Subject: Walking robot for our school hire sets

Hello,

We hire out robotics sets to schools. We want a small six-legged walking robot, moved by hobby servos, on which pupils write the gait themselves. We would take 2,000 a year. It is a cheap product, and its price matters more to us than its finish.

It should walk in any direction and turn on the spot, on desks and smooth floors, without marking them. It should cover a metre in under a minute, step over a 10 mm cable and carry 100 g of the teacher's own sensors. Standing, it has to fit a storage tray 300 by 300 mm and 150 mm deep. With its battery it may weigh 500 g.

Our chargers are for 11.1 V lithium polymer packs, so it runs at that voltage. It may draw 15 W when walking and must last a 40-minute lesson. It is loaded over USB and steered with a 38 kHz infrared remote. Our sensors fix with M3 screws at 10 mm spacing and have three-pin servo plugs at 2.54 mm pitch. We need 40 such ports left free.

Hire units get hard use. Pupils shove the legs and grab them. A shove on a leg, from any side or from above, should not break its drive, and a pupil should be able to set the leg right without tools. Our technician should be able to change a whole leg in ten minutes with ordinary hand tools.

Last, pupils learn by looking, so please let them see the drives and the wiring at work.

Regards,
Hire fleet manager

**Design reasoning**

**What one foot carries**

1. **Load case.** At the limits, 500 g plus 100 g weigh 5.9 N. The robot walks on three feet at a time, so each takes 2.0 N on average. In the gait chosen below, the deck's centre stands 15 to 19 mm off the middle of the three feet, which raises the worst one to about 2.4 N. I size for 2.5 N.

**Two axes a leg or three**

2. **Twelve servos.** Three axes a leg would let each foot follow a straight line. But eighteen servos at 0.2 A and 5 V take 18 W, over the 15 W allowed. Twelve take 12 W.

3. **A gait to suit.** A two-axis foot cannot move straight at one height, so three planted feet that all swing alike would skid. Instead, each tripod in turn swings the deck by 8° about a pivot 150 mm to its own side. Half a cycle gains 2 × 150 × sin 4° = 21 mm. A full cycle gives 42 mm in 1.6 s, or 26 mm/s.

4. **Round deck, six like legs.** A long body with three legs a side favours one heading. Six hips at 60° treat all headings more evenly and need one kind of leg. The hip circle has a radius of 60 mm, so the clutch screws' heads stand 0.5 mm clear of the controller's end and can be reached. The 150 mm deck covers the clutches by 2.5 mm.

**Keeping the lift servos within their rating**

5. **Feet drawn in for walking.** A 9 g servo gives 0.15 N m stalled and 0.05 steadily. The standing feet lie 29 mm outside the lift axes. On three legs that would ask 2.5 N × 29 mm = 0.073 N m, so the robot stands on six. It walks with the feet drawn in to 18 mm: 2.5 × 18 = 0.045 N m. Drawing them in drags them over the floor. With a friction of 1 that asks 1 N × (29 + 46) mm = 0.075 N m, half the stall torque, for half a second.

6. **Link length.** The lift axis lies 36 mm outside the swing axis. The lower link's inner end sweeps about 16 mm round it and clears the upper link's seat by about 2 mm.

7. **One bracket for both links.** Each link holds a servo by its ears and has a flat wall, which takes a horn on the upper link and a foot on the lower. One L-shaped piece does both, so 24,000 a year come from one mould. It is polycarbonate, for the knocks.

**A hip that gives way**

8. **Magnetic clutch.** With the spline fixed to the deck, a push of 0.15 N m / 54 mm = 2.8 N on a foot reaches the servo's stall torque, and a pupil's hand easily passes that and strips plastic gears. So each spline carries a rotor, held to a fixed disc by four pairs of 6 × 2 mm magnets. I estimate their pull at 23 N and their own resistance to turning at 0.07 N m. A PTFE washer adds 23 N × 0.1 × 8.7 mm = 0.02 N m. The clutch then slips at about 0.09 N m, or 0.11 with a friction of 0.2. Walking should ask 0.035 at most. All this is to be tested.

9. **It also holds the leg level.** The foot's load tries to tip the rotor about the slip washer's edge with 2.5 N × (54 − 12) mm = 105 N mm. The magnets resist with 23 × 12 = 276. A washer under the centre screw keeps the rotor captive.

**Battery between the swinging legs**

10. **Pack on edge.** The three-cell pack is 70 × 37 × 19 mm. Its tray hangs from two of the controller's fixings, along the controller's diagonal. With the pack lying flat there, the tray's corner would come within 19 mm of a hip axis, where the servo's ear sweeps 22 mm. On edge it clears, and the tray stays 30 mm above the floor.

**Power, ports and leads**

11. **Two servo rails.** Six stalled servos take 6 × 0.7 = 4.2 A, so each six get a 5 A step-down regulator. These need 7.2 V, and the pack gives at least 9. Only one of their two coils is drawn and listed so far, and the second still needs its place on the board. The processor has its own 5 V rail. The slide switch works only the gates of the main transistors, so it never carries the servo current.

12. **Ports.** Three header banks have 28 + 28 + 16 = 72 columns. Twelve are taken and 60 are free.

13. **Moving leads.** The servo cases turn with the legs, so their leads move. Each rises through its own deck slot, with a loop above. Between slot and servo, the ends of travel ask 47 mm of lead for swing and 77 mm for lift.

**Making, at 2,000 a year**

- Deck: 3 mm clear acrylic, laser cut. Every feature is a through cut, so it needs no mould. Polycarbonate is tougher, but it chars under the laser.
- Leg bracket: injection-moulded polycarbonate, 1° of draft, two slides for the wall's faces.
- Clutch disc in ABS and rotor in nylon: two-plate moulds, all pockets along the draw.
- Battery tray: clear polycarbonate, two-plate mould.
- Foot: EVA foam, die cut from self-adhesive strip.
- Controller: four-layer FR4 board, assembled and soldered.
- Bought: servos with horns, magnets, washers, screws, nuts, standoffs, connectors, ties, pack and its foam pad.

**Assembly**

1. Press the magnets into discs and rotors, all poles one way up.
2. Lay a captive washer in each disc, screw the discs under the deck, and offer up the rotors with their slip washers.
3. Fit the standoffs, then the tray with pad and pack.
4. Screw the servos into the brackets, stick on the feet, and join lower to upper links at the horns.
5. Push each leg into its rotor and drive the centre screw through the deck.
6. Fit the controller, pass the plugs up through the slots and plug them in.
7. Connect the battery last. Run every joint through its travel, then tie the leads.

To change a leg, undo one screw from above, pull two plugs and cut up to four ties.

**Check against the brief**

- Any direction, turning on the spot, no marks: to be tested.
- A metre in under a minute: 38 s by calculation if no foot slips, to be tested.
- 10 mm cable: the feet rise about 13 mm and the tray walks 35 mm up. To be tested, since play and flex take some of this.
- 100 g payload: 0.045 N m against 0.05 by calculation. The margin is thin, and feet that push against each other take some of it, so this is to be tested.
- Storage tray: met, 257 mm across the feet where 300 is allowed, and about 112 mm high over the leads where 150 is.
- 500 g: 415 to 470 g estimated without lift clutches. Six like the hip's, at about 8 g each, could take it to 518 g, so these may weigh 5 g each at most. To be weighed with them.
- 11.1 V: met. 15 W: about 13.7 W with regulator losses, to be tested.
- 40 minutes: 12.2 Wh / 13.7 W = 53 minutes, to be tested.
- USB and remote: not met yet. The 38 kHz receiver is on the board, but the USB socket, its bridge and the processor that both need aren't in the model yet, and must be given their places on the board.
- 40 free ports: met, with 60, but the lead bundles run over many of them and must be pushed aside to plug in.
- M3 at 10 mm: met, but only three slots at each long side stand clear of the controller. The rest lie under it, and can be used only with the controller off.
- Shoves: sideways, the clutch should protect the gears, and the leg turns home by hand. From above or below, or straight toward the deck or away from it, **missed**: the lift joint has no clutch. Before release it needs one that slips above the 0.075 N m of drawing the feet in and well below the 0.15 N m of stall, and that a pupil can turn home by hand.
- Leg change in ten minutes: to be tested.
- Visible works: met through the clear deck and from the sides, except where the controller and the white clutches hide them.
- Price: not costed. Parts, four moulds and assembly must be priced before release.

Some other weak spots stay open. A leg knocked more than 45° catches a quarter turn away, and the controller cannot sense it, so disc and rotor need home marks on their rims for pupils to line up. The servo outputs have no second bearing: what a shove puts on the one they have is still to be worked out, and a support added if that is too much. Without power the robot sinks. Beyond about 80° of swing, the next leg must move aside, and as pupils write the gait, the controller's own software has to enforce this.

design.py (build123d, millimetres) builds the pieces and their assembly, and ends with product, the parts list, where each made piece names the folder of its shop programs. Its other words: bodies: what moves as one, the first standing still; joins: how the copies of a body hold; joints: a tree, each at 0 in the pose drawn; cables: drawn only; order: each copy with the way it comes from, and how far; show: about six seconds of the product at work; in_place: wound, tied or threaded where it sits; carries: the load of its use; yearly: how many are made in a year; spec: the ratings, loads, sizes and flows of such a product; drives: what moves each axis; tools: tool points with their payload; balances: it walks, flies, swims or balances. Part 1 of 2:

FILE: design.py
"""Twelve-servo acrylic hexapod: a round deck, six two-axis legs and the servo controller."""

import cmath
import math

from build123d import *


UP = (Align.CENTER, Align.CENTER, Align.MIN)
DOWN = (Align.CENTER, Align.CENTER, Align.MAX)
DRAFT, LEAD_IN = 1, 0.3  # of the mouldings: degrees on their walls, chamfer at their holes and spigots
LEAN = math.tan(math.radians(DRAFT))

# Deck
DECK_D, DECK_T = 150, 3
LEGS, HIP_R = 6, 60
HIP_HOLE, HIP_SCREW_R, HIP_SCREW_HOLE, M2_HOLE = 5.5, 10, 2.4, 2.2
ROW_R, ROW_PITCH, ROW_HOLE = 62, 5, 3  # between two hips: three holes, and a lead slot to each side
LEAD_SLOT_AT, LEAD_SLOT = 14, (11, 3.5)
GRID, GRID_SLOT = 10, (9, 3.4)  # M3 accessory slots
ODD_SLOT = (-4, -50, -40)  # x, y, angle
POWER_HOLE_AT, POWER_HOLE = (44, -17), 12  # for the battery's leads, where the controller has no pins

# Micro servo: the ears' underside is z = 0, the output's axis z, the long end at -x
SERVO_L, SERVO_W, SERVO_AXIS = 22.8, 12.2, 6.1
SERVO_UP, SERVO_DOWN, SERVO_FLOOR_SEAM = 6.8, 15.9, 10.2
SERVO_MID = SERVO_AXIS - SERVO_L / 2
EARS_L, EAR_T, EAR_PITCH, EAR_HOLE = 32.3, 2.5, 27.8, 2
EAR_X = (SERVO_MID + EAR_PITCH / 2, SERVO_MID - EAR_PITCH / 2)
COLLAR_D, COLLAR_TOP, PIN_BOSS_D = 11.6, 10.8, 5.6
SPLINE_D, SPLINE_ROOT, SPLINE_TEETH, SPLINE_TOP = 4.8, 4.4, 21, 13.8  # the 21-tooth micro servo spline
SPLINE_FIT, SOCKET_DEPTH = 0.02, 2.6
SPLINE_PILOT, SPLINE_HOLE_DEPTH = 1.6, 5.5  # plain, for a 2 mm tapping screw
SHELL, SERVO_LEAD_Z = 0.7, -11
GEAR_PIN_X, MOTOR_X, MOTOR_D = -6.3, -11.35, 10
# Four spur stages at their pitch radii, 264 to 1: axis, wheel radius, underside, top, pinion radius, pinion's top
GEARS = [(GEAR_PIN_X, 4.2, 0.2, 1.4, 1.15, 2.8), (0, 5.05, 1.6, 2.8, 1.4, 4.8), (GEAR_PIN_X, 4.8, 3, 4.8, 1.5, 9.6)]
MOTOR_PINION_R, OUTPUT_GEAR_R, GEAR_SHAFT = 0.75, 4.7, 1.2
CASE_SCREWS = [(SERVO_AXIS - 1.2, y) for y in (-4.9, 4.9)] + [(SERVO_AXIS - SERVO_L + 1.2, y) for y in (-4.9, 4.9)]
HORN_TOP, HORN_T, HORN_HUB, HORN_TIP, HORN_REACH, HORN_SCREW_R = 15.9, 1.5, 7, 4, 15, 12
HORN_HOLE, HORN_PITCH, HORN_RECESS, HORN_RECESS_DEPTH = 1.2, 2, 4.7, 1
SCREW, HORN_SCREW = (2, 8), (1.7, 5)  # tapping screws: diameter and length

# Leg bracket, used for both links: x along the wall, y across the seat from the wall's inner face, z up from the seat's underside
WALL, SEAT_T = 2.5, 3
WALL_START, WALL_END, WALL_TOP, PADDLE_DROP = -3.2, 44, 13.8, 11.5
BEVEL_FROM, BEVEL_TO, CORNER_R = 19, 29, 5
SEAT_END, SEAT_W, WALL_OFFSET = 18, 33.6, 11.3  # the wall's inner face lies WALL_OFFSET beside the swing axis
SEAT_HOLES_Y = [WALL_OFFSET - x for x in EAR_X]
LIFT_SERVO_X, TIE_HOLE_X = 4.5, 9.5  # the swing servo takes the ear holes at x = 0
EAR_PILOT, HORN_SCREW_HOLE = 1.6, 1.9
STOP_X = SERVO_W / 2 + 0.15  # from a servo's ear holes to the stop that it is pushed against
WINDOW_W, WINDOW_END, WINDOW_MOUTH = SERVO_L + 0.5, LIFT_SERVO_X + STOP_X, 0.8
LUG = (1.5, 2.5, 1)  # the swing servo's stops
RAIL_T, RAIL_END = 1, 11.2  # thickens the fingers to two diameters of thread
LIFT_X, LIFT_Z = 36, -1.5
HEAD_SEAT, HEAD_SINK = 4, 0.6  # lets the spline screw in by two diameters
SPIGOT_D, SPIGOT_H = HORN_RECESS - 0.3, 0.8  # centres the horn by the recess in its hub
BOSS_AT, BOSS_D, BOSS_H = (16.5, 6.5), 5, 2
EJECTORS, EJECTOR_D, EJECTOR_MARK = [(14.5, 5.5), (14.5, 15), (15, 30)], 4.5, 0.1
DIMPLE_AT, DIMPLE_D, DIMPLE_DEPTH, PIP_D = EJECTORS[1], 4.5, 0.3, 1.5
FINGER_EJECTORS_X, FINGER_EJECTOR_D = (LIFT_SERVO_X / 2, 7), 2
WALL_ROOT_R = 0.3  # clears the servo's ear
FOOT_D, FOOT_T, FOOT_AT = 23, 10, (35.5, 1.5)

# Magnetic clutch at each hip: four pairs of N45 magnets, 0.45 apart and all poles one way up, pull with 23 N on a PTFE washer.
# It slips at 0.09 N m with a friction of 0.1 and at 0.11 with 0.2, well under the servo's stall, and finds home within 2 degrees.
# Rotor, magnets and washers
DISC_D, DISC_T, DISC_BORE, DISC_LAND, WASHER_ROOM, PILOT = 25, 4.5, 6.6, 1.5, 8.7, 1.6
ROTOR_FACE, ROTOR_HUB, ROTOR_TURN = 3.1, 6.3, 45
END_PLAY, RIM_LEAN, ROOT_R, HUB_ROOT_R = 0.25, 0.06, 0.5, 0.8
WASHER, SLIP_WASHER = (2.2, 8, 1.5), (8.4, 24, 0.25)
DISC_FACE = ROTOR_FACE + SLIP_WASHER[2]
ROTOR_TOP = DISC_FACE + DISC_LAND + END_PLAY
MAGNET_D, MAGNET_T, MAGNET_R, MAGNETS = 6, 2, 8.4, 4
MAGNET_GRIP, MAGNET_SINK, VENT = 0.08, 0.1, 1  # each is pressed to its pocket's floor, and the slip washer shuts it in
POCKET_D, POCKET_DEPTH = MAGNET_D - MAGNET_GRIP, MAGNET_T + MAGNET_SINK
DISC_SCREW_L = 7

# Controller
BOARD_L, BOARD_W, BOARD_T, BOARD_HOLE = 100, 70, 1.6, 3.2
BOARD_HOLES = [(x, y) for x in (-45, 45) for y in (-30, 30)]
STANDOFF_H = 6
PITCH, PIN, PIN_HOLE, BAR_H, PIN_OUT, PIN_TAIL, SOCKET_H = 2.54, 0.64, 1, 2.5, 6, 3, 8.5  # 2.54 mm headers
PIN_GRIP = 0.02
SIDE_COLUMNS, SIDE_SOCKETS, END_COLUMNS = 28, 30, 16
FIRST_COLUMN, SIDE_ROW, END_ROW = -33.5, 30, -44.7  # the rows named are the middle ones, +5 V
TERMINAL_AT, TERMINAL_PITCH, TERMINAL_HOLE = (44, -1.3), 5, 1.3
SWITCH_AT, SWITCH, SWITCH_PITCH, SWITCH_LEGS_X = (45.8, 12), (6, 11.6, 5.5), 3, -4.4
RECEIVER_AT, RECEIVER_REACH, RECEIVER_RISE = (38.6, -10), 7.5, 9.5
COIL_AT, COIL_W, COIL_H = (16, 1.5), 12, 7
PLUG_H, PLUGS_A_SIDE = 14, 6

# Battery: a flat three-cell pack on edge under the deck, along the controller's diagonal
PACK_L, PACK_W, PACK_H, PACK_R = 70, 19, 37, 4
TRAY_SCREWS = [BOARD_HOLES[0], BOARD_HOLES[-1]]
PACK_ANGLE, TRAY_SCREW_R = math.degrees(math.atan2(TRAY_SCREWS[1][1], TRAY_SCREWS[1][0])), math.hypot(*TRAY_SCREWS[1])
# Its tray hangs from two of the standoffs, and a foam pad on the tray's floor presses the pack against the deck
PAD, PAD_SQUEEZE = (30, 10, 2), 0.6
TRAY_WALL, TRAY_W, TRAY_DEPTH, TRAY_FLOOR_R, TRAY_CORNER_R = 1.5, PACK_W + 0.2, PACK_H + PAD[2] - PAD_SQUEEZE, 3, 1
TRAY_BAND, TROUGH_L, TROUGH_LEAN = 10, 48, 2
ARM_W, ARM_T, RIB_T, RIB_H, TRAY_HOLE = 10, 2, 1.2, 7, 3.4  # the ribs stay above the legs' walls as these swing by
XT_W, XT_T, XT_PITCH, XT_PIN, XT_SHROUD = 10.2, 5.2, 5, 2, 0.6  # XT30 connector pair
XT_SOCKET_L, XT_PLUG_L, XT_NOSE, XT_CUP = 8, 10, 6, 2.5
CORE_D, POWER_D, BUNDLE_D = 1.15, 2.2, 5.2
TIE_W, TIE_T = 2.5, 0.8

# Stance
SWING = [0, -2, -2, -1, 6, 1]  # of each leg, from radial
TILT = 6.5  # the lift servo's outer end points down by this
SERVO_TRAVEL = 90  # to each side of its centre
FOOT_OUT = SEAT_HOLES_Y[0] - EAR_X[1] + WALL + FOOT_T
FOOT_ASIDE = HORN_TOP - WALL_OFFSET + RAIL_T + FOOT_AT[1]
FOOT_DOWN = FOOT_AT[0] + FOOT_D / 2 - LIFT_SERVO_X
LIFT_HEIGHT = FOOT_OUT * math.sin(math.radians(TILT)) + FOOT_DOWN * math.cos(math.radians(TILT))
SEAT_Z = LIFT_HEIGHT - LIFT_Z
ROTOR_Z = SEAT_Z + SEAT_T + SPLINE_TOP - SOCKET_DEPTH
DECK_Z = ROTOR_Z + DISC_FACE + DISC_T
DECK_TOP = DECK_Z + DECK_T
BOARD_Z = DECK_TOP + STANDOFF_H
BOARD_TOP = BOARD_Z + BOARD_T

# Gait: each tripod in turn swings the deck about a pivot on its own side, which two-axis legs can do without a foot skidding
PIVOT_X, STEP_TURN = 150, 8
WALK_LEVER, STEP_LIFT = 18, 15  # it walks with its feet drawn in to this far outside the lift axes


def turned(x, y, angle):
    a = math.radians(angle)
    return x * math.cos(a) - y * math.sin(a), x * math.sin(a) + y * math.cos(a)


def deck_holes():
    """x, y and diameter of each round hole in the deck."""
    holes = [(*POWER_HOLE_AT, POWER_HOLE)]
    for angle in range(0, 360, 360 // LEGS):
        holes.append((*turned(HIP_R, 0, angle), HIP_HOLE))
        for x, y in (turned(HIP_SCREW_R, 0, 45 + 90 * n) for n in range(4)):
            holes.append((*turned(HIP_R + x, y, angle), HIP_SCREW_HOLE))
        holes += [(*turned(ROW_R, n * ROW_PITCH, angle + 30), ROW_HOLE) for n in (-1, 0, 1)]
    return holes


def deck_slots():
    """x, y, angle, length and width of each slot in the deck."""
    leads = [(*turned(ROW_R, side * LEAD_SLOT_AT, angle), angle + 90, *LEAD_SLOT) for angle in range(30, 360, 360 // LEGS) for side in (-1, 1)]
    taken = [(POWER_HOLE_AT, POWER_HOLE)] + [(turned(HIP_R, 0, 60 * n), 16) for n in range(LEGS)]
    grid = [(i * GRID, j * GRID, 90 * ((i + j) % 2), *GRID_SLOT) for j in range(-4, 5) for i in range(-4, 5) if j % 2 == 0 or i % 2]
    grid = [slot for slot in grid if all(math.dist(slot[:2], at) > room for at, room in taken)]
    return grid + [(x, y, 0, *GRID_SLOT) for x, y in BOARD_HOLES] + [(*ODD_SLOT, *LEAD_SLOT)] + leads


def make_deck():
    with BuildPart() as deck:
        with BuildSketch():
            Circle(DECK_D / 2)
            for x, y, d in deck_holes():
                with Locations((x, y)):
                    Circle(d / 2, mode=Mode.SUBTRACT)
            for x, y, angle, length, width in deck_slots():
                with Locations((x, y)):
                    SlotOverall(length, width, rotation=angle, mode=Mode.SUBTRACT)
        extrude(amount=DECK_T)
    return deck.part


def make_bracket():
    with BuildPart() as bracket:
        with BuildSketch(Plane.XY.offset(SEAT_T)) as seat:
            Polygon((WALL_START, 0), (SEAT_END, 0), (SEAT_END, SEAT_W), (WALL_START, SEAT_W), align=None)
            fillet(seat.vertices().group_by(Axis.Y)[-1].sort_by(Axis.X)[-1], CORNER_R)
            with Locations((WALL_START, WALL_OFFSET - SERVO_MID)):  # window for a 9 g micro servo, open on one side
                RectangleRounded(2 * (WINDOW_END - WALL_START), WINDOW_W, 0.5, mode=Mode.SUBTRACT)
            chamfer(seat.vertices().group_by(Axis.X)[0].sort_by(Axis.Y)[1:3], WINDOW_MOUTH)
        extrude(amount=-SEAT_T - RAIL_T)
        draft(bracket.faces().filter_by(Axis.Z, reverse=True).sort_by(Axis.Y)[1:], Plane.XY.offset(SEAT_T), -DRAFT)
        with BuildSketch(Plane.XZ):  # the rails run out past the fingers' roots
            Polygon((RAIL_END, -RAIL_T), (SEAT_END, -RAIL_T), (SEAT_END, 0), (RAIL_END + RAIL_T, 0), align=None)
        extrude(amount=-SEAT_W, mode=Mode.SUBTRACT)
        with BuildPart() as wall:
            with BuildSketch(Plane.XZ) as outline:
                Polygon((WALL_START, 0), (BEVEL_FROM, 0), (BEVEL_TO, -PADDLE_DROP), (WALL_END, -PADDLE_DROP), (WALL_END, WALL_TOP), (WALL_START, WALL_TOP), align=None)
                fillet([v for v in outline.vertices() if v.X > BEVEL_TO + 1 or v.Y > SEAT_T], CORNER_R)
            extrude(amount=WALL)
            draft(wall.faces().filter_by(Axis.Y, reverse=True), Plane.XZ, DRAFT)
        root = SEAT_T + WALL_ROOT_R
        with BuildSketch(Plane.YZ.offset(WALL_START + WALL_ROOT_R)):  # radius between wall and seat
            with Locations((WALL_ROOT_R, root)):
                Rectangle(WALL_ROOT_R, WALL_ROOT_R, align=Align.MAX)
                Circle(WALL_ROOT_R, mode=Mode.SUBTRACT)
        extrude(amount=SEAT_END - WALL_START - 2 * WALL_ROOT_R)
        with BuildSketch(Plane.YZ.offset(WALL_START)):  # draft on the wall above the seat
            Polygon((0, root), (0, WALL_TOP), ((root - WALL_TOP) * LEAN, WALL_TOP), align=None)
        extrude(amount=BEVEL_FROM - WALL_START, mode=Mode.SUBTRACT)
        with BuildSketch(Plane.XY.offset(SEAT_T)):
            with Locations(*[(STOP_X + LUG[0] / 2, y) for y in SEAT_HOLES_Y]):
                Rectangle(*LUG[:2])
        extrude(amount=LUG[2], taper=DRAFT)
        ears, finger = [(x, y, SEAT_T) for x in (0, LIFT_SERVO_X) for y in SEAT_HOLES_Y], SEAT_T + RAIL_T
        for d, places in ((EAR_PILOT, ears), (M2_HOLE, [(TIE_HOLE_X, SEAT_HOLES_Y[1], SEAT_T)])):
            with Locations(*places):
                Cone(d / 2 + finger * LEAN, d / 2, finger, align=DOWN, mode=Mode.SUBTRACT)
        for x, z, flip in ((0, SEAT_T, 0), (LIFT_SERVO_X, -RAIL_T, 180)):  # lead-ins: the swing servo's screws come from above, the lift servo's from below
            with Locations(*[Pos(x, y, z) * Rot(flip, 0, 0) for y in SEAT_HOLES_Y]):
                Cone(EAR_PILOT / 2 - LEAD_IN, EAR_PILOT / 2 + LEAD_IN, 2 * LEAD_IN, align=DOWN, mode=Mode.SUBTRACT)
        with BuildSketch(Plane.XZ):
            with Locations((LIFT_X, LIFT_Z)):
                Circle(SPIGOT_D / 2)
        extrude(amount=-SPIGOT_H)
        chamfer(bracket.edges().filter_by(GeomType.CIRCLE).sort_by_distance((LIFT_X, SPIGOT_H, LIFT_Z))[0], LEAD_IN)
        with Locations(Plane.XZ.offset(WALL)):  # spline screw and two horn screw places
            with Locations((LIFT_X, LIFT_Z)):
                CounterBoreHole(M2_HOLE / 2, HEAD_SEAT / 2, HEAD_SINK, WALL + SPIGOT_H)
            with Locations(*[(LIFT_X, LIFT_Z + r) for r in (HORN_SCREW_R / 2, HORN_SCREW_R)]):
                Hole(HORN_SCREW_HOLE / 2, WALL)
        with Locations(Plane.XZ.offset(WALL) * Pos(*BOSS_AT)):  # accessory boss
            Cone(BOSS_D / 2, BOSS_D / 2 - BOSS_H * LEAN, BOSS_H, align=UP)
            Cylinder(PILOT / 2, BOSS_H, align=UP, mode=Mode.SUBTRACT)
        with BuildSketch(Plane.XY.offset(SEAT_T)):  # dimple with a pip
            with Locations(DIMPLE_AT):
                Circle(DIMPLE_D / 2)
                Circle(PIP_D / 2, mode=Mode.SUBTRACT)
        extrude(amount=-DIMPLE_DEPTH, mode=Mode.SUBTRACT)
        with Locations(*EJECTORS):
            Cylinder(EJECTOR_D / 2, EJECTOR_MARK, align=UP, mode=Mode.SUBTRACT)
        with Locations(*[(x, y, -RAIL_T) for x in FINGER_EJECTORS_X for y in SEAT_HOLES_Y]):
            Cylinder(FINGER_EJECTOR_D / 2, EJECTOR_MARK, align=UP, mode=Mode.SUBTRACT)
    return bracket.part


def make_foot():
    with BuildPart() as foot:
        Cylinder(FOOT_D / 2, FOOT_T, align=UP)
    return foot.part


def spline_outline(play=0.0):
    radii = (SPLINE_D / 2 + play, SPLINE_ROOT / 2 + play)
    return [turned(radii[n % 2], 0, n * 180 / SPLINE_TEETH) for n in range(2 * SPLINE_TEETH)]


def make_clutch_disc():
    r, bore = DISC_D / 2, DISC_BORE / 2
    with BuildPart() as disc:
        with BuildSketch(Plane.XZ) as section:
            Polygon((bore + LEAD_IN, 0), (r - RIM_LEAN, 0), (r, DISC_T), (WASHER_ROOM / 2 + RIM_LEAN, DISC_T), (WASHER_ROOM / 2, DISC_LAND), (bore, DISC_LAND), (bore, LEAD_IN), align=None)
            fillet(section.vertices().sort_by_distance((WASHER_ROOM / 2, DISC_LAND))[0], ROOT_R)
        revolve(axis=Axis.Z)
        with PolarLocations(MAGNET_R, MAGNETS):
            Cylinder(POCKET_D / 2, POCKET_DEPTH, align=UP, mode=Mode.SUBTRACT)
            Cone(POCKET_D / 2 + LEAD_IN, POCKET_D / 2, LEAD_IN, align=UP, mode=Mode.SUBTRACT)
            Hole(VENT / 2)
        with PolarLocations(HIP_SCREW_R, 4, start_angle=45):
            Cylinder(PILOT / 2, DISC_T, align=UP, mode=Mode.SUBTRACT)
    return disc.part


def make_clutch_rotor():
    r, hub = DISC_D / 2, ROTOR_HUB / 2
    with BuildPart() as rotor:
        with BuildSketch(Plane.XZ) as section:
            Polygon((M2_HOLE / 2, 0), (r - RIM_LEAN, 0), (r, ROTOR_FACE), (hub, ROTOR_FACE),
                    (hub, ROTOR_TOP - LEAD_IN), (hub - LEAD_IN, ROTOR_TOP), (M2_HOLE / 2, ROTOR_TOP), align=None)
            fillet(section.vertices().sort_by_distance((hub, ROTOR_FACE))[0], HUB_ROOT_R)
        revolve(axis=Axis.Z)
        with BuildSketch():  # socket for the 21-tooth micro servo spline
            Polygon(*spline_outline(SPLINE_FIT), align=None)
        extrude(amount=SOCKET_DEPTH, mode=Mode.SUBTRACT)
        Cone(SPLINE_D / 2 + LEAD_IN, SPLINE_D / 2 - LEAD_IN, 2 * LEAD_IN, align=UP, mode=Mode.SUBTRACT)
        with Locations((0, 0, ROTOR_FACE)):
            with PolarLocations(MAGNET_R, MAGNETS, start_angle=ROTOR_TURN):
                Cylinder(POCKET_D / 2, POCKET_DEPTH, align=DOWN, mode=Mode.SUBTRACT)
                Cone(POCKET_D / 2, POCKET_D / 2 + LEAD_IN, LEAD_IN, align=DOWN, mode=Mode.SUBTRACT)
                Hole(VENT / 2)
    return rotor.part


def make_ring(bore, outside, height):
    with BuildPart() as ring:
        Cylinder(outside / 2, height, align=UP)
        if bore:
            Hole(bore / 2)
    return ring.part


def make_servo_case():
    with BuildPart() as case:
        with BuildSketch(Plane.XY.offset(-SERVO_DOWN)):
            with Locations((SERVO_MID, 0)):
                RectangleRounded(SERVO_L, SERVO_W, 0.8)
        extrude(amount=SERVO_DOWN + SERVO_UP)
        chamfer(case.faces().sort_by(Axis.Z)[0].edges() + case.faces().sort_by(Axis.Z)[-1].edges(), 0.25)
        with BuildSketch():  # slotted ears
            with Locations((SERVO_MID, 0)):
                RectangleRounded(EARS_L, SERVO_W, 0.8)
                with GridLocations(EAR_PITCH, 1, 2, 1):
                    Circle(EAR_HOLE / 2, mode=Mode.SUBTRACT)
                with GridLocations(EARS_L, 1, 2, 1):
                    Rectangle(EARS_L - EAR_PITCH, 1, mode=Mode.SUBTRACT)
        extrude(amount=EAR_T)
        with BuildSketch(Plane.XY.offset(SERVO_UP - 1)):
            Circle(COLLAR_D / 2)
            with Locations((GEAR_PIN_X, 0)):
                Circle(PIN_BOSS_D / 2)
        extrude(amount=COLLAR_TOP - SERVO_UP + 1)
        for z in (-0.2, -SERVO_FLOOR_SEAM):  # seams between lid, middle and floor
            with BuildSketch(Plane.XY.offset(z)):
                with Locations((SERVO_MID, 0)):
                    Rectangle(SERVO_L + 1, SERVO_W + 1)
                    RectangleRounded(SERVO_L - 0.3, SERVO_W - 0.3, 0.65, mode=Mode.SUBTRACT)
            extrude(amount=0.2, mode=Mode.SUBTRACT)
        for low, high in ((SHELL - SERVO_DOWN, -SHELL), (0, SERVO_UP - SHELL)):  # motor room and gear room
            with BuildSketch(Plane.XY.offset(low)):
                with Locations((SERVO_MID, 0)):
                    RectangleRounded(SERVO_L - 2 * SHELL, SERVO_W - 2 * SHELL, 3.5)
                Circle(COLLAR_D / 2 - SHELL)
            extrude(amount=high - low, mode=Mode.SUBTRACT)
        with BuildSketch(Plane.XY.offset(SERVO_UP - SHELL)):
            Circle(COLLAR_D / 2 - SHELL)
            with Locations((GEAR_PIN_X, 0)):
                Circle(PIN_BOSS_D / 2 - SHELL)
        extrude(amount=COLLAR_TOP - SERVO_UP - 0.3, mode=Mode.SUBTRACT)
        with Locations((0, 0, COLLAR_TOP)):
            Hole(SPLINE_D / 2 + 0.05, 2)
        with Locations((0, 0, 0), (GEAR_PIN_X, 0, 0)):
            Hole(GEAR_SHAFT / 2 + 0.03, SHELL)
        with Locations((MOTOR_X, 0, 0)):
            Hole(MOTOR_PINION_R + 0.2, SHELL)
        with Locations(*[(x, y, -SERVO_DOWN) for x, y in CASE_SCREWS]):  # the screws' heads lie in notches at the corners
            Cylinder(1.45, 0.6, align=UP, mode=Mode.SUBTRACT)
            Cylinder(0.4, SERVO_DOWN + 3, align=UP, mode=Mode.SUBTRACT)
        with Locations((SERVO_MID, 0, -SERVO_DOWN)):  # gate dimple
            Cylinder(1, 0.3, align=UP, mode=Mode.SUBTRACT)
        with Locations((SERVO_AXIS, 0, SERVO_LEAD_Z)):
            Box(3, 3 * CORE_D + 0.6, CORE_D + 0.4, mode=Mode.SUBTRACT)
    return case.part


def make_servo_output():
    """Output gear with its spline, on the potentiometer's shaft."""
    with BuildPart() as output:
        with Locations((0, 0, -5)):
            Cylinder(GEAR_SHAFT / 2, 12, align=UP)
        with Locations((0, 0, SERVO_UP - 0.5)):
            Cylinder(OUTPUT_GEAR_R, 3.4, align=UP)
            Cylinder(SPLINE_D / 2, COLLAR_TOP - SERVO_UP + 0.7, align=UP)
        with BuildSketch(Plane.XY.offset(COLLAR_TOP)):
            Polygon(*spline_outline(-SPLINE_FIT / 2), align=None)
        extrude(amount=SPLINE_TOP - COLLAR_TOP)
        with Locations((0, 0, SPLINE_TOP)):
            Cylinder(SPLINE_PILOT / 2, SPLINE_HOLE_DEPTH, align=DOWN, mode=Mode.SUBTRACT)
    return output.part


def make_servo_gears():
    with BuildPart() as gears:
        for x, wheel, low, high, pinion, top in GEARS:
            with Locations((x, 0, low)):
                Cylinder(wheel, high - low, align=UP)
                Cylinder(pinion, top - low, align=UP)
                Cylinder(GEAR_SHAFT / 2 + 0.03, top - low, align=UP, mode=Mode.SUBTRACT)
    return gears.part


def make_servo_motor():
    """The motor with its pinion, and the servo's other steel: gear pin and case screws."""
    with BuildPart() as motor:
        with BuildSketch(Plane.XY.offset(-SHELL)):
            with Locations((MOTOR_X, 0)):
                Circle(MOTOR_D / 2)
                Rectangle(8, MOTOR_D, mode=Mode.INTERSECT)
        extrude(amount=-12)
        with Locations((MOTOR_X, 0, -SHELL)):
            Cylinder(MOTOR_PINION_R, SHELL + GEARS[0][3], align=UP)
        with Locations((GEAR_PIN_X, 0, -SHELL)):
            Cylinder(GEAR_SHAFT / 2, SHELL + GEARS[2][5], align=UP)
        with Locations(*[(x, y, 0.6 - SERVO_DOWN) for x, y in CASE_SCREWS]):
            Cylinder(0.85, 0.5, align=DOWN)
            Cylinder(0.4, SERVO_DOWN + 2, align=UP)
    return motor.part


def make_servo_pot():
    with BuildPart() as pot:
        with Locations((0, 0, -SHELL)):
            Cylinder(4.7, 5.5, align=DOWN)
            Cylinder(GEAR_SHAFT / 2 + 0.03, 4.5, align=DOWN, mode=Mode.SUBTRACT)
    return pot.part


def make_servo_driver():
    with BuildPart() as driver:
        with BuildSketch(Plane.XY.offset(-SHELL - 12)):
            with Locations((SERVO_MID, 0)):
                RectangleRounded(19, 8.5, 3)
        extrude(amount=-0.8)
        with Locations((-1, 0, -SHELL - 12.8)):
            Box(5, 4, 1.5, align=DOWN)
    return driver.part


def make_horn():
    low = SPLINE_TOP - SOCKET_DEPTH
    with BuildPart() as horn:
        with BuildSketch(Plane.XY.offset(HORN_TOP)):
            tip = HORN_REACH - HORN_TIP / 2
            Polygon((0, -HORN_HUB / 2 + 0.1), (tip, -HORN_TIP / 2), (tip, HORN_TIP / 2), (0, HORN_HUB / 2 - 0.1), align=None)
            with Locations((tip, 0)):
                Circle(HORN_TIP / 2)
            with Locations(*[(HORN_SCREW_R - n * HORN_PITCH, 0) for n in range(4)]):
                Circle(HORN_HOLE / 2, mode=Mode.SUBTRACT)
        extrude(amount=-HORN_T)
        with Locations((0, 0, low)):
            Cylinder(HORN_HUB / 2, HORN_TOP - low, align=UP)
        with Locations((0, 0, HORN_TOP)):
            CounterBoreHole(M2_HOLE / 2, HORN_RECESS / 2, HORN_RECESS_DEPTH)
        with BuildSketch(Plane.XY.offset(low)):
            Polygon(*spline_outline(), align=None)
        extrude(amount=SOCKET_DEPTH, mode=Mode.SUBTRACT)
    return horn.part


def make_screw(d, length, head, high, point=0.0, flange=0.0):
    """Cross-recessed pan head screw; a tapping screw has a point, a washer head a flange."""
    with BuildPart() as screw:
        Cylinder(head / 2, high, align=UP)
        fillet(screw.edges().group_by(Axis.Z)[-1], high / 2)
        if flange:
            Cylinder(flange / 2, 0.4, align=UP)
        Cylinder(d / 2, length - point, align=DOWN)
        if point:
            with Locations((0, 0, point - length)):
                Cone(0.2 * d, d / 2, point, align=DOWN)
        with Locations((0, 0, high)):
            for turn in (0, 90):
                Box(d, d / 4, 0.6 * high, rotation=(0, 0, turn), align=DOWN, mode=Mode.SUBTRACT)
    return screw.part


def make_lock_nut(d, flats, high, collar):
    with BuildPart() as nut:
        with BuildSketch():
            RegularPolygon(flats / 2, 6, major_radius=False)
        extrude(amount=high)
        Cylinder(flats / 2 - 0.15, high + collar, align=UP)
        fillet(nut.edges().group_by(Axis.Z)[-1], 0.5)
        Hole(d / 2)
    return nut.part


def make_standoff():
    with BuildPart() as standoff:
        with BuildSketch():
            RegularPolygon(2.75, 6, major_radius=False)
        extrude(amount=STANDOFF_H)
        Cylinder(1.5, STANDOFF_H + 6, align=UP)
        chamfer(standoff.edges().group_by(Axis.Z)[-1], 0.3)
        Cylinder(1.5, 4.5, align=UP, mode=Mode.SUBTRACT)
    return standoff.part


def banks():
    """For each header bank: the places of its ground, +5 V and signal pins and of its sockets, a list a row."""
    rows = {}
    for name, side in (("near", -1), ("far", 1)):
        rows[name] = [[(FIRST_COLUMN + n * PITCH, side * (SIDE_ROW + (1 - row) * PITCH)) for n in range(SIDE_SOCKETS if row == 3 else SIDE_COLUMNS)] for row in range(4)]
    rows["end"] = [[(END_ROW + (row - 1) * PITCH, (n - (END_COLUMNS - 1) / 2) * PITCH) for n in range(END_COLUMNS)] for row in range(4)]
    return rows


RECEIVER_PINS = [(RECEIVER_AT[0], RECEIVER_AT[1] + n * PITCH) for n in (1, 0, -1)]  # out, ground, supply: left to right, facing the lens
TERMINAL_PINS = [(TERMINAL_AT[0], TERMINAL_AT[1] + n * TERMINAL_PITCH / 2) for n in (1, -1)]
SWITCH_PINS = [(SWITCH_AT[0] + SWITCH_LEGS_X, SWITCH_AT[1] + n * SWITCH_PITCH) for n in (1, 0, -1)]
SWITCH_LUGS = [(SWITCH_AT[0], SWITCH_AT[1] + n * (SWITCH[1] - PIN) / 2) for n in (1, -1)]


def make_controller():
    with BuildPart() as board:
        with BuildSketch():
            Rectangle(BOARD_L, BOARD_W)
            with Locations(*BOARD_HOLES):
                Circle(BOARD_HOLE / 2, mode=Mode.SUBTRACT)
            with Locations(*[at for bank in banks().values() for row in bank for at in row], *RECEIVER_PINS):
                Circle(PIN_HOLE / 2, mode=Mode.SUBTRACT)
            with Locations(*TERMINAL_PINS, *SWITCH_PINS, *SWITCH_LUGS):
                Circle(TERMINAL_HOLE / 2, mode=Mode.SUBTRACT)
        extrude(amount=BOARD_T)
    return board.part


def make_header_bar(columns):
    with BuildPart() as bar:
        with BuildSketch():
            Rectangle(columns * PITCH, 3 * PITCH - 0.1)
            with GridLocations(PITCH, 3 * PITCH, columns - 1, 2):  # where the strip snaps
                Rectangle(0.6, 0.6, rotation=45, mode=Mode.SUBTRACT)
            with GridLocations(PITCH, PITCH, columns, 3):
                Rectangle(PIN - PIN_GRIP, PIN - PIN_GRIP, mode=Mode.SUBTRACT)
        extrude(amount=BAR_H)
    return bar.part


def make_header_pins(columns):
    with BuildPart() as pins:
        with BuildSketch(Plane.XY.offset(-PIN_TAIL)):
            with GridLocations(PITCH, PITCH, columns, 3):
                Rectangle(PIN, PIN)
        extrude(amount=PIN_TAIL + BAR_H + PIN_OUT)
    return pins.part


def make_socket(columns):
    with BuildPart() as socket:
        Box(columns * PITCH, PITCH - 0.1, SOCKET_H, align=UP)
        with GridLocations(PITCH, 1, columns, 1):
            Box(PIN, PIN, PIN_TAIL, align=DOWN)
            with Locations((0, 0, SOCKET_H)):
                Box(1.2, 1.2, PIN_OUT, align=DOWN, mode=Mode.SUBTRACT)
    return socket.part


def make_plug():
    """Three-way servo plug for 0.64 mm square pins at 2.54 mm."""
    with BuildPart() as plug:
        Box(PITCH - 0.1, 3 * PITCH - 0.1, PLUG_H, align=UP)
        chamfer(plug.edges().filter_by(Axis.Z), 0.25)
        with GridLocations(1, PITCH, 1, 3):
            Box(PIN - PIN_GRIP, PIN - PIN_GRIP, PIN_OUT + 0.5, align=UP, mode=Mode.SUBTRACT)
            with Locations((0, 0, PLUG_H)):
                Box(1.7, 1.8, 3, align=DOWN, mode=Mode.SUBTRACT)
    return plug.part


def make_terminal_housing():
    """Two-pole screw terminal; the wires enter from +x."""
    with BuildPart() as housing:
        with BuildSketch(Plane.XZ):
            Polygon((4, 0), (4, 6.4), (2.6, 10), (-2.6, 10), (-3.6, 6.4), (-3.6, 0), align=None)
        extrude(amount=TERMINAL_PITCH, both=True)
        with GridLocations(1, TERMINAL_PITCH, 1, 2):
            with Locations((0.8, 0, 1.2)):
                Box(6.4, 3.8, 5.2, align=UP, mode=Mode.SUBTRACT)
            with Locations((0, 0, 6)):
                Cylinder(1.9, 4, align=UP, mode=Mode.SUBTRACT)
            Cylinder(0.5, 2, align=UP, mode=Mode.SUBTRACT)
            with Locations((-3.6, 0, 7.5)):  # test probe notch
                Box(2.4, 1.4, 1, mode=Mode.SUBTRACT)
    return housing.part


def make_terminal_clamps():
    with BuildPart() as clamps:
        with GridLocations(1, TERMINAL_PITCH, 1, 2):
            with Locations((0, 0, 1.2)):
                Box(4.8, 3.8, 5.2, align=UP)
                Cylinder(0.5, 5, align=DOWN)
            with Locations((0.5, 0, 2)):
                Box(4.8, 2.8, 3, align=UP, mode=Mode.SUBTRACT)
            with Locations((0, 0, 6.4)):
                Cylinder(1.8, 2.6, align=UP)
            with Locations((0, 0, 9)):
                Box(0.6, 4, 1.4, mode=Mode.SUBTRACT)
    return clamps.part


def make_switch():
    """Right-angle slide switch, its lever toward +x and at "on"."""
    deep, long, high = SWITCH
    with BuildPart() as switch:
        Box(deep, long, high, align=UP)
        fillet(switch.edges().filter_by(Axis.X).group_by(Axis.Z)[-1], 0.5)
        with Locations((deep / 2, 0, high / 2)):
            Box(1, 2 * SWITCH_PITCH + 0.4, 3.2, mode=Mode.SUBTRACT)
            with Locations((2, SWITCH_PITCH / 2, 0)):
                Box(5, 3, 2.8)
        with GridLocations(1, SWITCH_PITCH, 1, 3):
            with Locations((SWITCH_LEGS_X, 0, -PIN_TAIL)):
                Box(PIN, PIN, PIN_TAIL + (high + PIN) / 2, align=UP)
            with Locations((SWITCH_LEGS_X / 2, 0, high / 2)):
                Box(-SWITCH_LEGS_X, PIN, PIN)
        with GridLocations(1, long - PIN, 1, 2):
            Box(1, PIN, PIN_TAIL, align=DOWN)
    return switch.part


def make_receiver():
    """Infrared receiver on bent legs, its lens looking up."""
    with BuildPart() as receiver:
        with Locations((RECEIVER_REACH, 0, RECEIVER_RISE)):
            Box(7, 6.4, 3)
            with Locations((0, 0, 1.5)):
                Sphere(2.2, arc_size1=0, align=UP)
        with GridLocations(1, PITCH, 1, 3):
            with Locations((0, 0, -PIN_TAIL)):
                Box(PIN, PIN, PIN_TAIL + RECEIVER_RISE + PIN / 2, align=UP)
            with Locations((RECEIVER_REACH / 2, 0, RECEIVER_RISE)):
                Box(RECEIVER_REACH, PIN, PIN)
    return receiver.part


def make_coil():
    """The regulator's inductor: a round ferrite drum in a square shield."""
    with BuildPart() as coil:
        with BuildSketch():
            RectangleRounded(COIL_W, COIL_W, 3.5)
        extrude(amount=COIL_H)
        chamfer(coil.edges().group_by(Axis.Z)[-1], 0.3)
        with BuildSketch(Plane.XY.offset(COIL_H)):
            Circle(4.9)
            Circle(4.4, mode=Mode.SUBTRACT)
            with PolarLocations(5.9, 4, start_angle=45):  # glue wells
                Circle(0.6)
        extrude(amount=-0.6, mode=Mode.SUBTRACT)
        Box(5, COIL_W + 0.6, 0.4, align=UP)
    return coil.part


def make_battery():
    with BuildPart() as pack:
        with BuildSketch(Plane.YZ):
            with Locations((0, -PACK_H / 2)):
                RectangleRounded(PACK_W, PACK_H, PACK_R)
        extrude(amount=PACK_L / 2, both=True)
        fillet(pack.faces().filter_by(Axis.X).edges(), 1.5)
        with BuildSketch(Plane.YZ.offset(PACK_L / 2), Plane.YZ.offset(-PACK_L / 2)):  # the sleeve's open ends
            with Locations((0, -PACK_H / 2)):
                SlotOverall(PACK_H - 6, PACK_W - 6, rotation=90)
        extrude(amount=0.3, both=True, mode=Mode.SUBTRACT)
    return pack.part


def tray_block(wall):
    """The tray's drafted outside, its ends cut back above the band; with no wall, the room inside it."""
    top = TRAY_DEPTH + wall
    with BuildPart() as block:
        Box(PACK_L + 2 * wall, TRAY_W + 2 * wall, top, align=UP)
        draft(block.faces().filter_by(Axis.Z, reverse=True), Plane.XY.offset(top), DRAFT)
        with BuildSketch(Plane.XZ):
            Polygon((TROUGH_L / 2, TRAY_DEPTH + TRAY_WALL), (TROUGH_L / 2 + TROUGH_LEAN, TRAY_BAND), (PACK_L, TRAY_BAND), (PACK_L, TRAY_DEPTH + TRAY_WALL), align=None)
            mirror(about=Plane.YZ)
        extrude(amount=TRAY_W, both=True, mode=Mode.SUBTRACT)
        fillet([edge for edge in block.edges() if 0 < edge.center().Z < TRAY_BAND - 1], TRAY_CORNER_R + wall)
        fillet(block.edges().group_by(Axis.Z)[-1].filter_by(Axis.X), TRAY_FLOOR_R + wall)
    return block.part


def make_battery_tray():
    """Drawn as moulded, floor up: z = 0 lies against the deck."""
    with BuildPart() as tray:
        with BuildSketch(Plane.XY.offset(ARM_T)):  # ribs, sloping down to the screws
            with GridLocations(1, ARM_W - RIB_T, 1, 2):
                Rectangle(2 * TRAY_SCREW_R, RIB_T)
        extrude(amount=RIB_H - ARM_T, taper=DRAFT)
        with BuildSketch(Plane.XZ):
            Polygon((PACK_L / 2, RIB_H), (TRAY_SCREW_R, ARM_T), (TRAY_SCREW_R, RIB_H), align=None)
            mirror(about=Plane.YZ)
        extrude(amount=ARM_W, both=True, mode=Mode.SUBTRACT)
        with BuildSketch():
            SlotCenterToCenter(2 * TRAY_SCREW_R, ARM_W)
            with GridLocations(2 * TRAY_SCREW_R, 1, 2, 1):
                Circle(TRAY_HOLE / 2, mode=Mode.SUBTRACT)
        extrude(amount=ARM_T)
        add(tray_block(TRAY_WALL))
        add(tray_block(0), mode=Mode.SUBTRACT)
    return tray.part


def make_pad():
    with BuildPart() as pad:
        Box(*PAD, align=UP)
    return pad.part


def xt_outline(inset=0.0):
    """Round on one side and square on the other, so that the pair mates one way only."""
    with BuildSketch() as outline:
        Rectangle(XT_W - 2 * inset, XT_T - 2 * inset)
        fillet(outline.vertices().group_by(Axis.X)[0], XT_T / 2 - inset - 0.4)
    return outline.sketch


def make_battery_socket():
    with BuildPart() as socket:
        extrude(xt_outline(), amount=-XT_SOCKET_L)
        extrude(xt_outline(XT_SHROUD + 0.05), amount=XT_NOSE)
        chamfer(socket.edges().group_by(Axis.Z)[-1], LEAD_IN)
        with GridLocations(XT_PITCH, 1, 2, 1):
            Cylinder((XT_PIN - PIN_GRIP) / 2, XT_NOSE, align=UP, mode=Mode.SUBTRACT)
            with Locations((0, 0, -XT_SOCKET_L)):
                Cylinder(POWER_D / 2 + 0.1, XT_CUP, align=UP, mode=Mode.SUBTRACT)
    return socket.part


def make_battery_plug():
    with BuildPart() as plug:
        extrude(xt_outline(), amount=XT_PLUG_L)
        extrude(xt_outline(XT_SHROUD), amount=XT_NOSE + 0.2, mode=Mode.SUBTRACT)
        with GridLocations(XT_PITCH, 1, 2, 1):
            with Locations((0, 0, 1)):
                Cylinder(XT_PIN / 2, XT_NOSE, align=UP)
            with Locations((0, 0, XT_PLUG_L)):
                Cylinder(POWER_D / 2 + 0.1, XT_CUP, align=DOWN, mode=Mode.SUBTRACT)
    return plug.part


def make_tie(bundle):
    """Cable tie drawn round a bundle along z, its head at +x, its tail cut flush."""
    with BuildPart() as tie:
        with Locations((bundle / 2 + 2, 0, TIE_W / 2)):
            Box(3.6, 4.6, 4.4)
            fillet(tie.edges().filter_by(Axis.X), 1)
            with Locations((1.8, 0, 0)):
                Box(2, 2 * TIE_T, TIE_W + 0.4, mode=Mode.SUBTRACT)
            Box(3.6, TIE_T, TIE_W)
        Cylinder(bundle / 2 + TIE_T, TIE_W, align=UP)
        Cylinder(bundle / 2, 10, mode=Mode.SUBTRACT)
    return tie.part


def make_charge_plug():
    with BuildPart() as plug:
        Box(4, 6.5, 10, align=DOWN)
        with Locations((0, 0, -10)):
            Box(2.8, 5.3, 5, align=UP, mode=Mode.SUBTRACT)
        with GridLocations(1, PITCH, 1, 2):
            Box(1.7, 1.8, 3, align=DOWN, mode=Mode.SUBTRACT)
    return plug.part


# Places, one for each leg
HIPS = [Rot(0, 0, 60 * n) * Pos(HIP_R, 0, 0) for n in range(LEGS)]
THIGHS = [hip * Rot(0, 0, swing) for hip, swing in zip(HIPS, SWING)]
UPPER = [thigh * Pos(0, -WALL_OFFSET, SEAT_Z) for thigh in THIGHS]
KNEES = [bracket * Pos(LIFT_X, HORN_TOP, LIFT_Z) for bracket in UPPER]
LOWER = [knee * Rot(0, TILT, 0) * Plane((SEAT_HOLES_Y[0] - EAR_X[1], RAIL_T, LIFT_SERVO_X), (0, 0, -1), (0, 1, 0)).location for knee in KNEES]
SWING_SERVOS = [thigh * Pos(0, 0, SEAT_Z + SEAT_T) * Rot(0, 0, -90) for thigh in THIGHS]
LIFT_SERVOS = [knee * Rot(0, TILT, 0) * Plane((0, 0, 0), (-1, 0, 0), (0, -1, 0)).location for knee in KNEES]
SERVOS = SWING_SERVOS + LIFT_SERVOS
ROTORS = [hip * Pos(0, 0, ROTOR_Z) for hip in HIPS]
HORNS = [knee * Plane((0, 0, 0), (0, 0, 1), (0, -1, 0)).location for knee in KNEES]
OUTPUTS = [hip * Pos(0, 0, SEAT_Z + SEAT_T) * Rot(0, 0, ROTOR_TURN) for hip in HIPS] + HORNS
SPLINE_SCREWS = [rotor * Pos(0, 0, ROTOR_TOP + WASHER[2]) for rotor in ROTORS] + [horn * Pos(0, 0, HORN_TOP + WALL - HEAD_SINK) for horn in HORNS]
PACK = Pos(0, 0, DECK_Z) * Rot(0, 0, PACK_ANGLE)
XT_PAIR = Pos(31, -8, DECK_Z - 12) * Rot(90, 0, 0)
PLUGS = [Pos(FIRST_COLUMN + n * PITCH, side * SIDE_ROW, BOARD_TOP + BAR_H) for side in (-1, 1) for n in range(PLUGS_A_SIDE)]
SIDE_HEADERS = [Pos(FIRST_COLUMN + (SIDE_COLUMNS - 1) / 2 * PITCH, side * SIDE_ROW, BOARD_TOP) for side in (-1, 1)]
END_HEADER = Pos(END_ROW, 0, BOARD_TOP) * Rot(0, 0, 90)


def point(place, x=0.0, y=0.0, z=0.0):
    return (place * Pos(x, y, z)).position


def way(place, x, y, z):
    return point(place, x, y, z) - point(place)


def aloft(x, y, height):
    """A point by its height over the deck."""
    return Vector(x, y, DECK_TOP + height)


# The three bundles of four servo leads: the ties at their two ends, and +1 where the orange cores lie on top
BUNDLES = {"near": (aloft(-6, -26.5, 25), aloft(26, -26, 24), 1), "far": (aloft(-6, 33, 26), aloft(21, 28, 24), 1), "end": (aloft(-37, 2, 26), aloft(-61, -3, 20), -1)}
TIE_HEADS = [("near", 0, (0, 0.3, 1)), ("near", 1, (0, 0.3, 1)), ("far", 0, (0, 0, 1)), ("far", 1, (0, 1, -0.5)), ("end", 0, (0, -1, 0.6)), ("end", 1, (0, -0.4, -1))]
# Servo (0 to 5 swing, 6 to 11 lift): its plug, bundle, place in the bundle from right to left, the arch before the bundle, the loop after it
LEADS = {
    10: (5, "near", 0, [(-16, -29.5, 29.5)], [(33, -34, 25), (26, -45, 23), (7, -51, 19), (-5, -55, 15), (-11, -60, 8)]),
    5: (4, "near", 1, [(-18, -28.5, 31)], [(35, -27, 26), (44, -33, 29), (43, -46, 26), (32, -55, 20), (21, -61, 12), (14, -62, 6)]),
    11: (3, "near", 2, [(-20, -27.5, 32)], [(38, -25, 27), (50, -29, 30), (54, -38, 27), (50, -44, 17), (46, -45, 7)]),
    0: (2, "near", 3, [(-22, -26, 33)], [(40, -24, 28), (55, -28, 33), (68, -28, 32), (70, -24, 21), (62, -21, 9)]),
    6: (11, "far", 0, [(-16, 30.5, 29)], [(34, 24, 24), (46, 20, 22), (57, 19, 16), (60, 20, 7)]),
    1: (10, "far", 1, [(-18, 31.5, 31)], [(32, 26, 26), (42, 25, 31), (51, 29, 34), (52, 36, 28), (47, 41, 12)]),
    7: (9, "far", 2, [(-20, 33, 32)], [(31, 30, 27), (35, 37, 34), (32, 46, 38), (26, 52, 33), (19, 57, 22), (13, 61, 9)]),
    2: (8, "far", 3, [(-22, 34, 33)], [(28, 31, 28), (30, 36, 35), (25, 42, 38), (17, 46, 35), (4, 52, 25), (-8, 57, 15), (-12, 61, 7)]),
    8: (6, "end", 0, [(-33, 25, 32), (-30, 16, 34), (-31, 7, 31)], [(-68, -1, 18), (-70, 9, 15), (-62, 23, 12), (-53, 37, 9), (-48, 42, 5)]),
    3: (7, "end", 1, [(-30, 25, 33), (-27, 15, 35), (-29, 5, 31)], [(-68, -2, 16), (-68, 7, 13), (-64, 15, 9), (-61, 18.5, 4)]),
    9: (1, "end", 2, [(-30, -26, 33), (-27, -16, 35), (-26, -5, 33), (-30, 2, 28)], [(-67, -8, 18), (-68, -15, 14), (-63, -19, 7)]),
    4: (0, "end", 3, [(-33, -26, 32), (-30, -16, 34), (-29, -6, 32), (-31, 0, 28)], [(-68, -9, 19), (-74, -17, 18), (-74, -27, 16), (-67, -34, 14), (-57, -38, 12), (-49, -42, 7)]),
}
# Under the deck, from the hip axis: outward, across, height over the deck. Each lead slides in its slot, and with its loop above
# the deck gives what the ends of travel ask between slot and servo: 47 mm for swing, 77 mm for lift
SWING_SLACK = [(0, -23, -14), (-1, -22, -26), (-1, -14, -32)]
LIFT_SLACK = [
    [(13, 24, -13), (13, 34, -20), (17, 34, -35)],
    [(5, 23, -9), (15, 27, -13), (20, 23, -19)],
    [(6, 26, -26), (8, 19, -29), (10, 11, -19), (16, 11, -16)],
    [(-2, 26, -15), (0, 28, -21), (2, 21, -38)],
    [(-2, 28, -25), (12, 31, -25), (19, 24, -22)],
    [(7, 26, -11), (16, 33, -21), (21, 28, -27)],
]
CHARGE_PLUG = Plane(aloft(66, -37, 5), (0, 0, 1), (-0.5, 0.3, 0.8)).location
CHARGE_TIE = Plane(aloft(53, -31, 6), (0, 0, 1), (1, -1, 0)).location


def tie_place(bundle, end, head):
    first, last, _ = BUNDLES[bundle]
    inward = (last - first).normalized() * (-1 if end else 1)
    return Plane((first, last)[end], Vector(head) - inward * Vector(head).dot(inward), inward).location


def cores(route, colours, first_pitch=CORE_D):
    """The cores of a flat lead side by side. A stop on the route is body, point, and heading and width direction where these are fixed."""
    stops = [[*stop, None, None][:4] for stop in route]
    for before, stop, after in zip(stops, stops[1:], stops[2:]):
        stop[2] = stop[2] or (stop[1] - before[1]).normalized() + (after[1] - stop[1]).normalized()
    headings = [stop[2].normalized() for stop in stops]
    square = lambda v, to: (v - to * v.dot(to)).normalized()
    widths, fixed = [square(stops[0][3], headings[0])], 0
    for n in range(1, len(stops)):
        last, now = headings[n - 1], headings[n]
        widths.append(square(widths[-1] - (last + now) * (widths[-1].dot(now) / (1 + last.dot(now))), now))
        if stops[n][3]:  # spread the twist over the free stretch before
            wanted = square(stops[n][3], now)
            twist = math.atan2(widths[n].cross(wanted).dot(now), widths[n].dot(wanted))
            if n > len(stops) / 2:
                twist = (twist + math.pi / 2) % math.pi - math.pi / 2
            for m in range(fixed + 1, n + 1):
                share = twist * (m - fixed) / (n - fixed)
                widths[m] = widths[m] * math.cos(share) + headings[m].cross(widths[m]) * math.sin(share)
            fixed = n
    return [{"d": CORE_D, "finish": colour, "through": [[stop[0], tuple(stop[1] + width * (k - (len(colours) - 1) / 2) * (CORE_D if n else first_pitch)), tuple(heading)]
                                                        for n, (stop, heading, width) in enumerate(zip(stops, headings, widths))]} for k, colour in enumerate(colours)]


def servo_lead(servo):
    plug, bundle, layer, arch, loop = LEADS[servo]
    leg, lift = servo % LEGS, servo >= LEGS
    first, last, top = BUNDLES[bundle]
    along, up = (last - first).normalized(), Vector(0, 0, 1)
    aside = up.cross(along).normalized() * (layer - 1.5) * CORE_D
    row, side = Rot(0, 0, 60 * leg + (30 if lift else -30)), -1 if lift else 1
    upper, moving = f"upper {leg + 1}", f"{'lower' if lift else 'upper'} {leg + 1}"
    route = [("deck", point(PLUGS[plug], z=PLUG_H - 2), up, Vector(0, 1 if plug < PLUGS_A_SIDE else -1, 0))]
    route += [("deck", aloft(*at)) for at in arch]
    route += [("deck", tie + aside, along, up * top) for tie in (first, first + along * TIE_W, last - along * TIE_W, last)]
    route += [("deck", aloft(*at)) for at in loop]
    route += [("deck", point(row, ROW_R, side * (LEAD_SLOT_AT - 1), DECK_Z + DECK_T / 2), -up, way(row, 0, 1, 0))]
    route += [(upper if n else "deck", point(THIGHS[leg], x, y, DECK_TOP + z)) for n, (x, y, z) in enumerate(LIFT_SLACK[leg] if lift else SWING_SLACK)]
    route += [(moving, point(SERVOS[servo], SERVO_AXIS - SHELL, 0, SERVO_LEAD_Z), way(SERVOS[servo], -1, 0, 0), way(SERVOS[servo], 0, 1, 0))]
    return cores(route, ("#5a2418 plastic", "#d8261c plastic", "#f58a14 plastic"), PITCH)


def power_lead(pole, colour, loop):
    """From one pole of the terminal, back under the controller's edge and down through the deck to the plug."""
    route = [("deck", Vector(*TERMINAL_PINS[pole], BOARD_TOP + 3.5), Vector(1, 0, 0), Vector(0, 1, 0)), *[("deck", aloft(*at)) for at in loop]]
    route += [("deck", point(XT_PAIR, (0.5 - pole) * XT_PITCH, 0, XT_PLUG_L - XT_CUP), way(XT_PAIR, 0, 0, -1))]
    return {**cores(route, [colour])[0], "d": POWER_D}

def pack_lead(pole, colour, bend, depth):
    """From the socket to the pack's far end, below the tray's band."""
    route = [("deck", point(XT_PAIR, (0.5 - pole) * XT_PITCH, 0, XT_CUP - XT_SOCKET_L), way(XT_PAIR, 0, 0, -1), Vector(1, 0, 0)), *[("deck", aloft(*at)) for at in bend]]
    route += [("deck", point(PACK, PACK_L / 2 - 0.3, 3 - 3 * pole, -depth), way(PACK, -1, 0.6, 0))]
    return {**cores(route, [colour])[0], "d": POWER_D}


def charge_lead():
    route = [("deck", point(PACK, PACK_L / 2 - 0.3, -4, -12), way(PACK, 1, -0.6, 0), way(PACK, 0, 0, 1))]
    route += [("deck", aloft(*at)) for at in ((39, 12, -14.5), (39, 0, -9), (37, -11, -6), (39, -18, -5), (43, -20.5, -1), (48, -22, 2.5), (50.5, -27, 4.5))]
    route += [("deck", point(CHARGE_TIE), way(CHARGE_TIE, 0, 0, 1)), ("deck", aloft(60, -35, 8)), ("deck", point(CHARGE_PLUG, z=-1), way(CHARGE_PLUG, 0, 0, -1), way(CHARGE_PLUG, 0, 1, 0))]
    return cores(route, ("black plastic", "#d8261c plastic"))


if __name__ == "__main__":
    deck, bracket, foot, disc, rotor, horn = make_deck(), make_bracket(), make_foot(), make_clutch_disc(), make_clutch_rotor(), make_horn()
    case, output, gears, motor, pot, driver = make_servo_case(), make_servo_output(), make_servo_gears(), make_servo_motor(), make_servo_pot(), make_servo_driver()
    magnet, washer, slip_washer = make_ring(0, MAGNET_D, MAGNET_T), make_ring(*WASHER), make_ring(*SLIP_WASHER)
    screw, horn_screw = make_screw(*SCREW, 3.5, 1.4, point=0.6), make_screw(*HORN_SCREW, 3, 1.2, point=0.6)
    disc_screw, standoff_screw, tray_screw = make_screw(2, DISC_SCREW_L, 3.5, 1.7, point=0.6, flange=4.8), make_screw(3, 6, 5.6, 2.4), make_screw(3, 8, 5.6, 2.4)
    lock_nut, standoff = make_lock_nut(3, 5.5, 2.4, 1.6), make_standoff()
    side_bar, side_pins, side_socket = make_header_bar(SIDE_COLUMNS), make_header_pins(SIDE_COLUMNS), make_socket(SIDE_SOCKETS)
    plug, tie = make_plug(), make_tie(BUNDLE_D)
    assembly = Compound(children=[
        Pos(0, 0, DECK_Z) * deck,  # Deck-1
        *[place * bracket for place in UPPER + LOWER],  # Leg bracket
        *[place * Pos(FOOT_AT[0], -WALL, FOOT_AT[1]) * Rot(90, 0, 0) * foot for place in LOWER],  # Foot
        *[place * Pos(0, 0, DISC_FACE) * disc for place in ROTORS],  # Clutch disc
        *[place * Rot(0, 0, ROTOR_TURN) * rotor for place in ROTORS],  # Clutch rotor
        *[place * Pos(0, 0, DISC_FACE + MAGNET_SINK) * at * magnet for place in ROTORS for at in PolarLocations(MAGNET_R, MAGNETS)],  # Disc magnet
        *[place * Pos(0, 0, ROTOR_FACE - POCKET_DEPTH) * at * magnet for place in ROTORS for at in PolarLocations(MAGNET_R, MAGNETS)],  # Rotor magnet
        *[place * Pos(0, 0, ROTOR_FACE) * slip_washer for place in ROTORS],  # Slip washer
        *[place * Pos(0, 0, ROTOR_TOP) * washer for place in ROTORS],  # Clutch washer
        *[hip * Pos(0, 0, DECK_TOP) * at * disc_screw for hip in HIPS for at in PolarLocations(HIP_SCREW_R, 4, start_angle=45)],  # Disc screw
        *[place * case for place in SERVOS],  # Servo case
        *[place * output for place in OUTPUTS],  # Servo output
        *[place * gears for place in SERVOS],  # Servo gears
        *[place * motor for place in SERVOS],  # Servo motor
        *[place * pot for place in SERVOS],  # Servo potentiometer
        *[place * driver for place in SERVOS],  # Servo driver
        *[place * Pos(x, 0, EAR_T) * screw for place in SERVOS for x in EAR_X],  # Ear screw
        *[place * screw for place in SPLINE_SCREWS],  # Spline screw
        *[place * horn for place in HORNS],  # Horn
        *[place * Pos(HORN_SCREW_R, 0, HORN_TOP + WALL) * horn_screw for place in HORNS],  # Horn screw
        *[Pos(x, y, DECK_TOP) * standoff for x, y in BOARD_HOLES],  # Standoff
        *[Pos(x, y, DECK_Z) * Rot(180, 0, 0) * standoff_screw for x, y in BOARD_HOLES if (x, y) not in TRAY_SCREWS],  # Standoff screw
        *[Pos(x, y, DECK_Z - ARM_T) * Rot(180, 0, 0) * tray_screw for x, y in TRAY_SCREWS],  # Tray screw
        *[Pos(x, y, BOARD_TOP) * lock_nut for x, y in BOARD_HOLES],  # Board nut
        Pos(0, 0, BOARD_Z) * make_controller(),  # Controller-1
        *[place * side_bar for place in SIDE_HEADERS],  # Side header bar
        *[place * side_pins for place in SIDE_HEADERS],  # Side header pins
        *[Pos(FIRST_COLUMN + (SIDE_SOCKETS - 1) / 2 * PITCH, side * (SIDE_ROW - 2 * PITCH), BOARD_TOP) * side_socket for side in (-1, 1)],  # Side socket
        END_HEADER * make_header_bar(END_COLUMNS),  # End header bar-1
        END_HEADER * make_header_pins(END_COLUMNS),  # End header pins-1
        END_HEADER * Pos(0, -2 * PITCH, 0) * make_socket(END_COLUMNS),  # End socket-1
        Pos(*TERMINAL_AT, BOARD_TOP) * make_terminal_housing(),  # Terminal housing-1
        Pos(*TERMINAL_AT, BOARD_TOP) * make_terminal_clamps(),  # Terminal clamps-1
        Pos(*SWITCH_AT, BOARD_TOP) * make_switch(),  # Power switch-1
        Pos(*RECEIVER_AT, BOARD_TOP) * make_receiver(),  # Infrared receiver-1
        Pos(*COIL_AT, BOARD_TOP) * make_coil(),  # Regulator coil-1
        *[place * plug for place in PLUGS],  # Servo plug
        PACK * make_battery(),  # Battery-1
        PACK * Rot(180, 0, 0) * make_battery_tray(),  # Battery tray-1
        PACK * Pos(0, 0, -TRAY_DEPTH) * make_pad(),  # Battery pad-1
        XT_PAIR * make_battery_socket(),  # Battery socket-1
        XT_PAIR * make_battery_plug(),  # Battery plug-1
        *[tie_place(*where) * tie for where in TIE_HEADS],  # Bundle tie
        CHARGE_TIE * make_tie(2 * CORE_D),  # Lead tie-1
        CHARGE_PLUG * make_charge_plug(),  # Charging plug-1
    ])


def copies(piece, group, each=1):
    """Names of the copies of a piece in one group (counted from 0) of so many."""
    return [f"{piece}-{group * each + n + 1}" for n in range(each)]


def servo_parts(servo):
    return [f"Servo {part}-{servo + 1}" for part in ("case", "gears", "motor", "potentiometer", "driver")]


def link(servo):
    """A bracket with the servo that is screwed to it."""
    return copies("Leg bracket", servo) + servo_parts(servo) + copies("Ear screw", servo, 2)


def put(names, heading, travel):
    return {"put": names, "from": tuple(heading), "travel": travel}


def link_steps(servo):
    return [{"put": copies("Leg bracket", servo)},
            put(servo_parts(servo) + copies("Servo output", servo), way((UPPER + LOWER)[servo], -1, 0, 0), 20),
            put(copies("Ear screw", servo, 2), way(SERVOS[servo], 0, 0, 1), 15)]


def clutch_steps(leg):
    return [{"group": f"disc {leg + 1}", "steps": [{"put": copies("Clutch disc", leg)}, put(copies("Disc magnet", leg, MAGNETS), BELOW, 5), put(copies("Clutch washer", leg), ABOVE, 5)]},
            put([f"@disc {leg + 1}"], BELOW, 10),
            put(copies("Disc screw", leg, 4), ABOVE, 10),
            {"group": f"rotor {leg + 1}", "steps": [{"put": copies("Clutch rotor", leg)}, put(copies("Rotor magnet", leg, MAGNETS), ABOVE, 5), put(copies("Slip washer", leg), ABOVE, 5)]},
            put([f"@rotor {leg + 1}"], BELOW, 10)]


def leg_steps(leg):
    outside = way(HORNS[leg], 0, 0, 1)
    return [{"group": f"lower link {leg + 1}", "steps": link_steps(leg + LEGS) + [put(copies("Horn", leg), outside, 10), put(copies("Foot", leg), way(LOWER[leg], 0, -1, 0), 10)]},
            {"group": f"leg {leg + 1}", "steps": link_steps(leg) + [
                put([f"@lower link {leg + 1}"], -outside, 30),
                put(copies("Spline screw", leg + LEGS), outside, 12),
                put(copies("Horn screw", leg), outside, 10)]},
            put([f"@leg {leg + 1}"], BELOW, 30),
            put(copies("Spline screw", leg), ABOVE, 12)]


def foothold(leg, phase):
    """Swing and lift that keep a foot on one spot while the deck turns about its tripod's pivot; phase runs from -1 to 1."""
    side, hip, half = 1 if leg in ODD else -1, cmath.rect(HIP_R, math.radians(60 * leg)), math.radians(STEP_TURN / 2)
    line, span = hip - side * PIVOT_X, math.hypot(LIFT_X + WALK_LEVER, FOOT_ASIDE)
    radius = abs(line) * math.cos(half) + math.copysign(math.sqrt(span ** 2 - (abs(line) * math.sin(half)) ** 2), (line / hip).real)
    foot = (cmath.rect(radius, cmath.phase(line) - side * phase * half) - line) * HIP_R / hip  # from the hip, outward and across
    reach = math.sqrt(abs(foot) ** 2 - FOOT_ASIDE ** 2)
    tilt = math.acos((reach - LIFT_X) / math.hypot(FOOT_OUT, FOOT_DOWN)) - math.atan2(FOOT_DOWN, FOOT_OUT)
    return round(math.degrees(cmath.phase(foot) - math.atan2(FOOT_ASIDE, reach)) - SWING[leg], 1), round(TILT - math.degrees(tilt), 1)
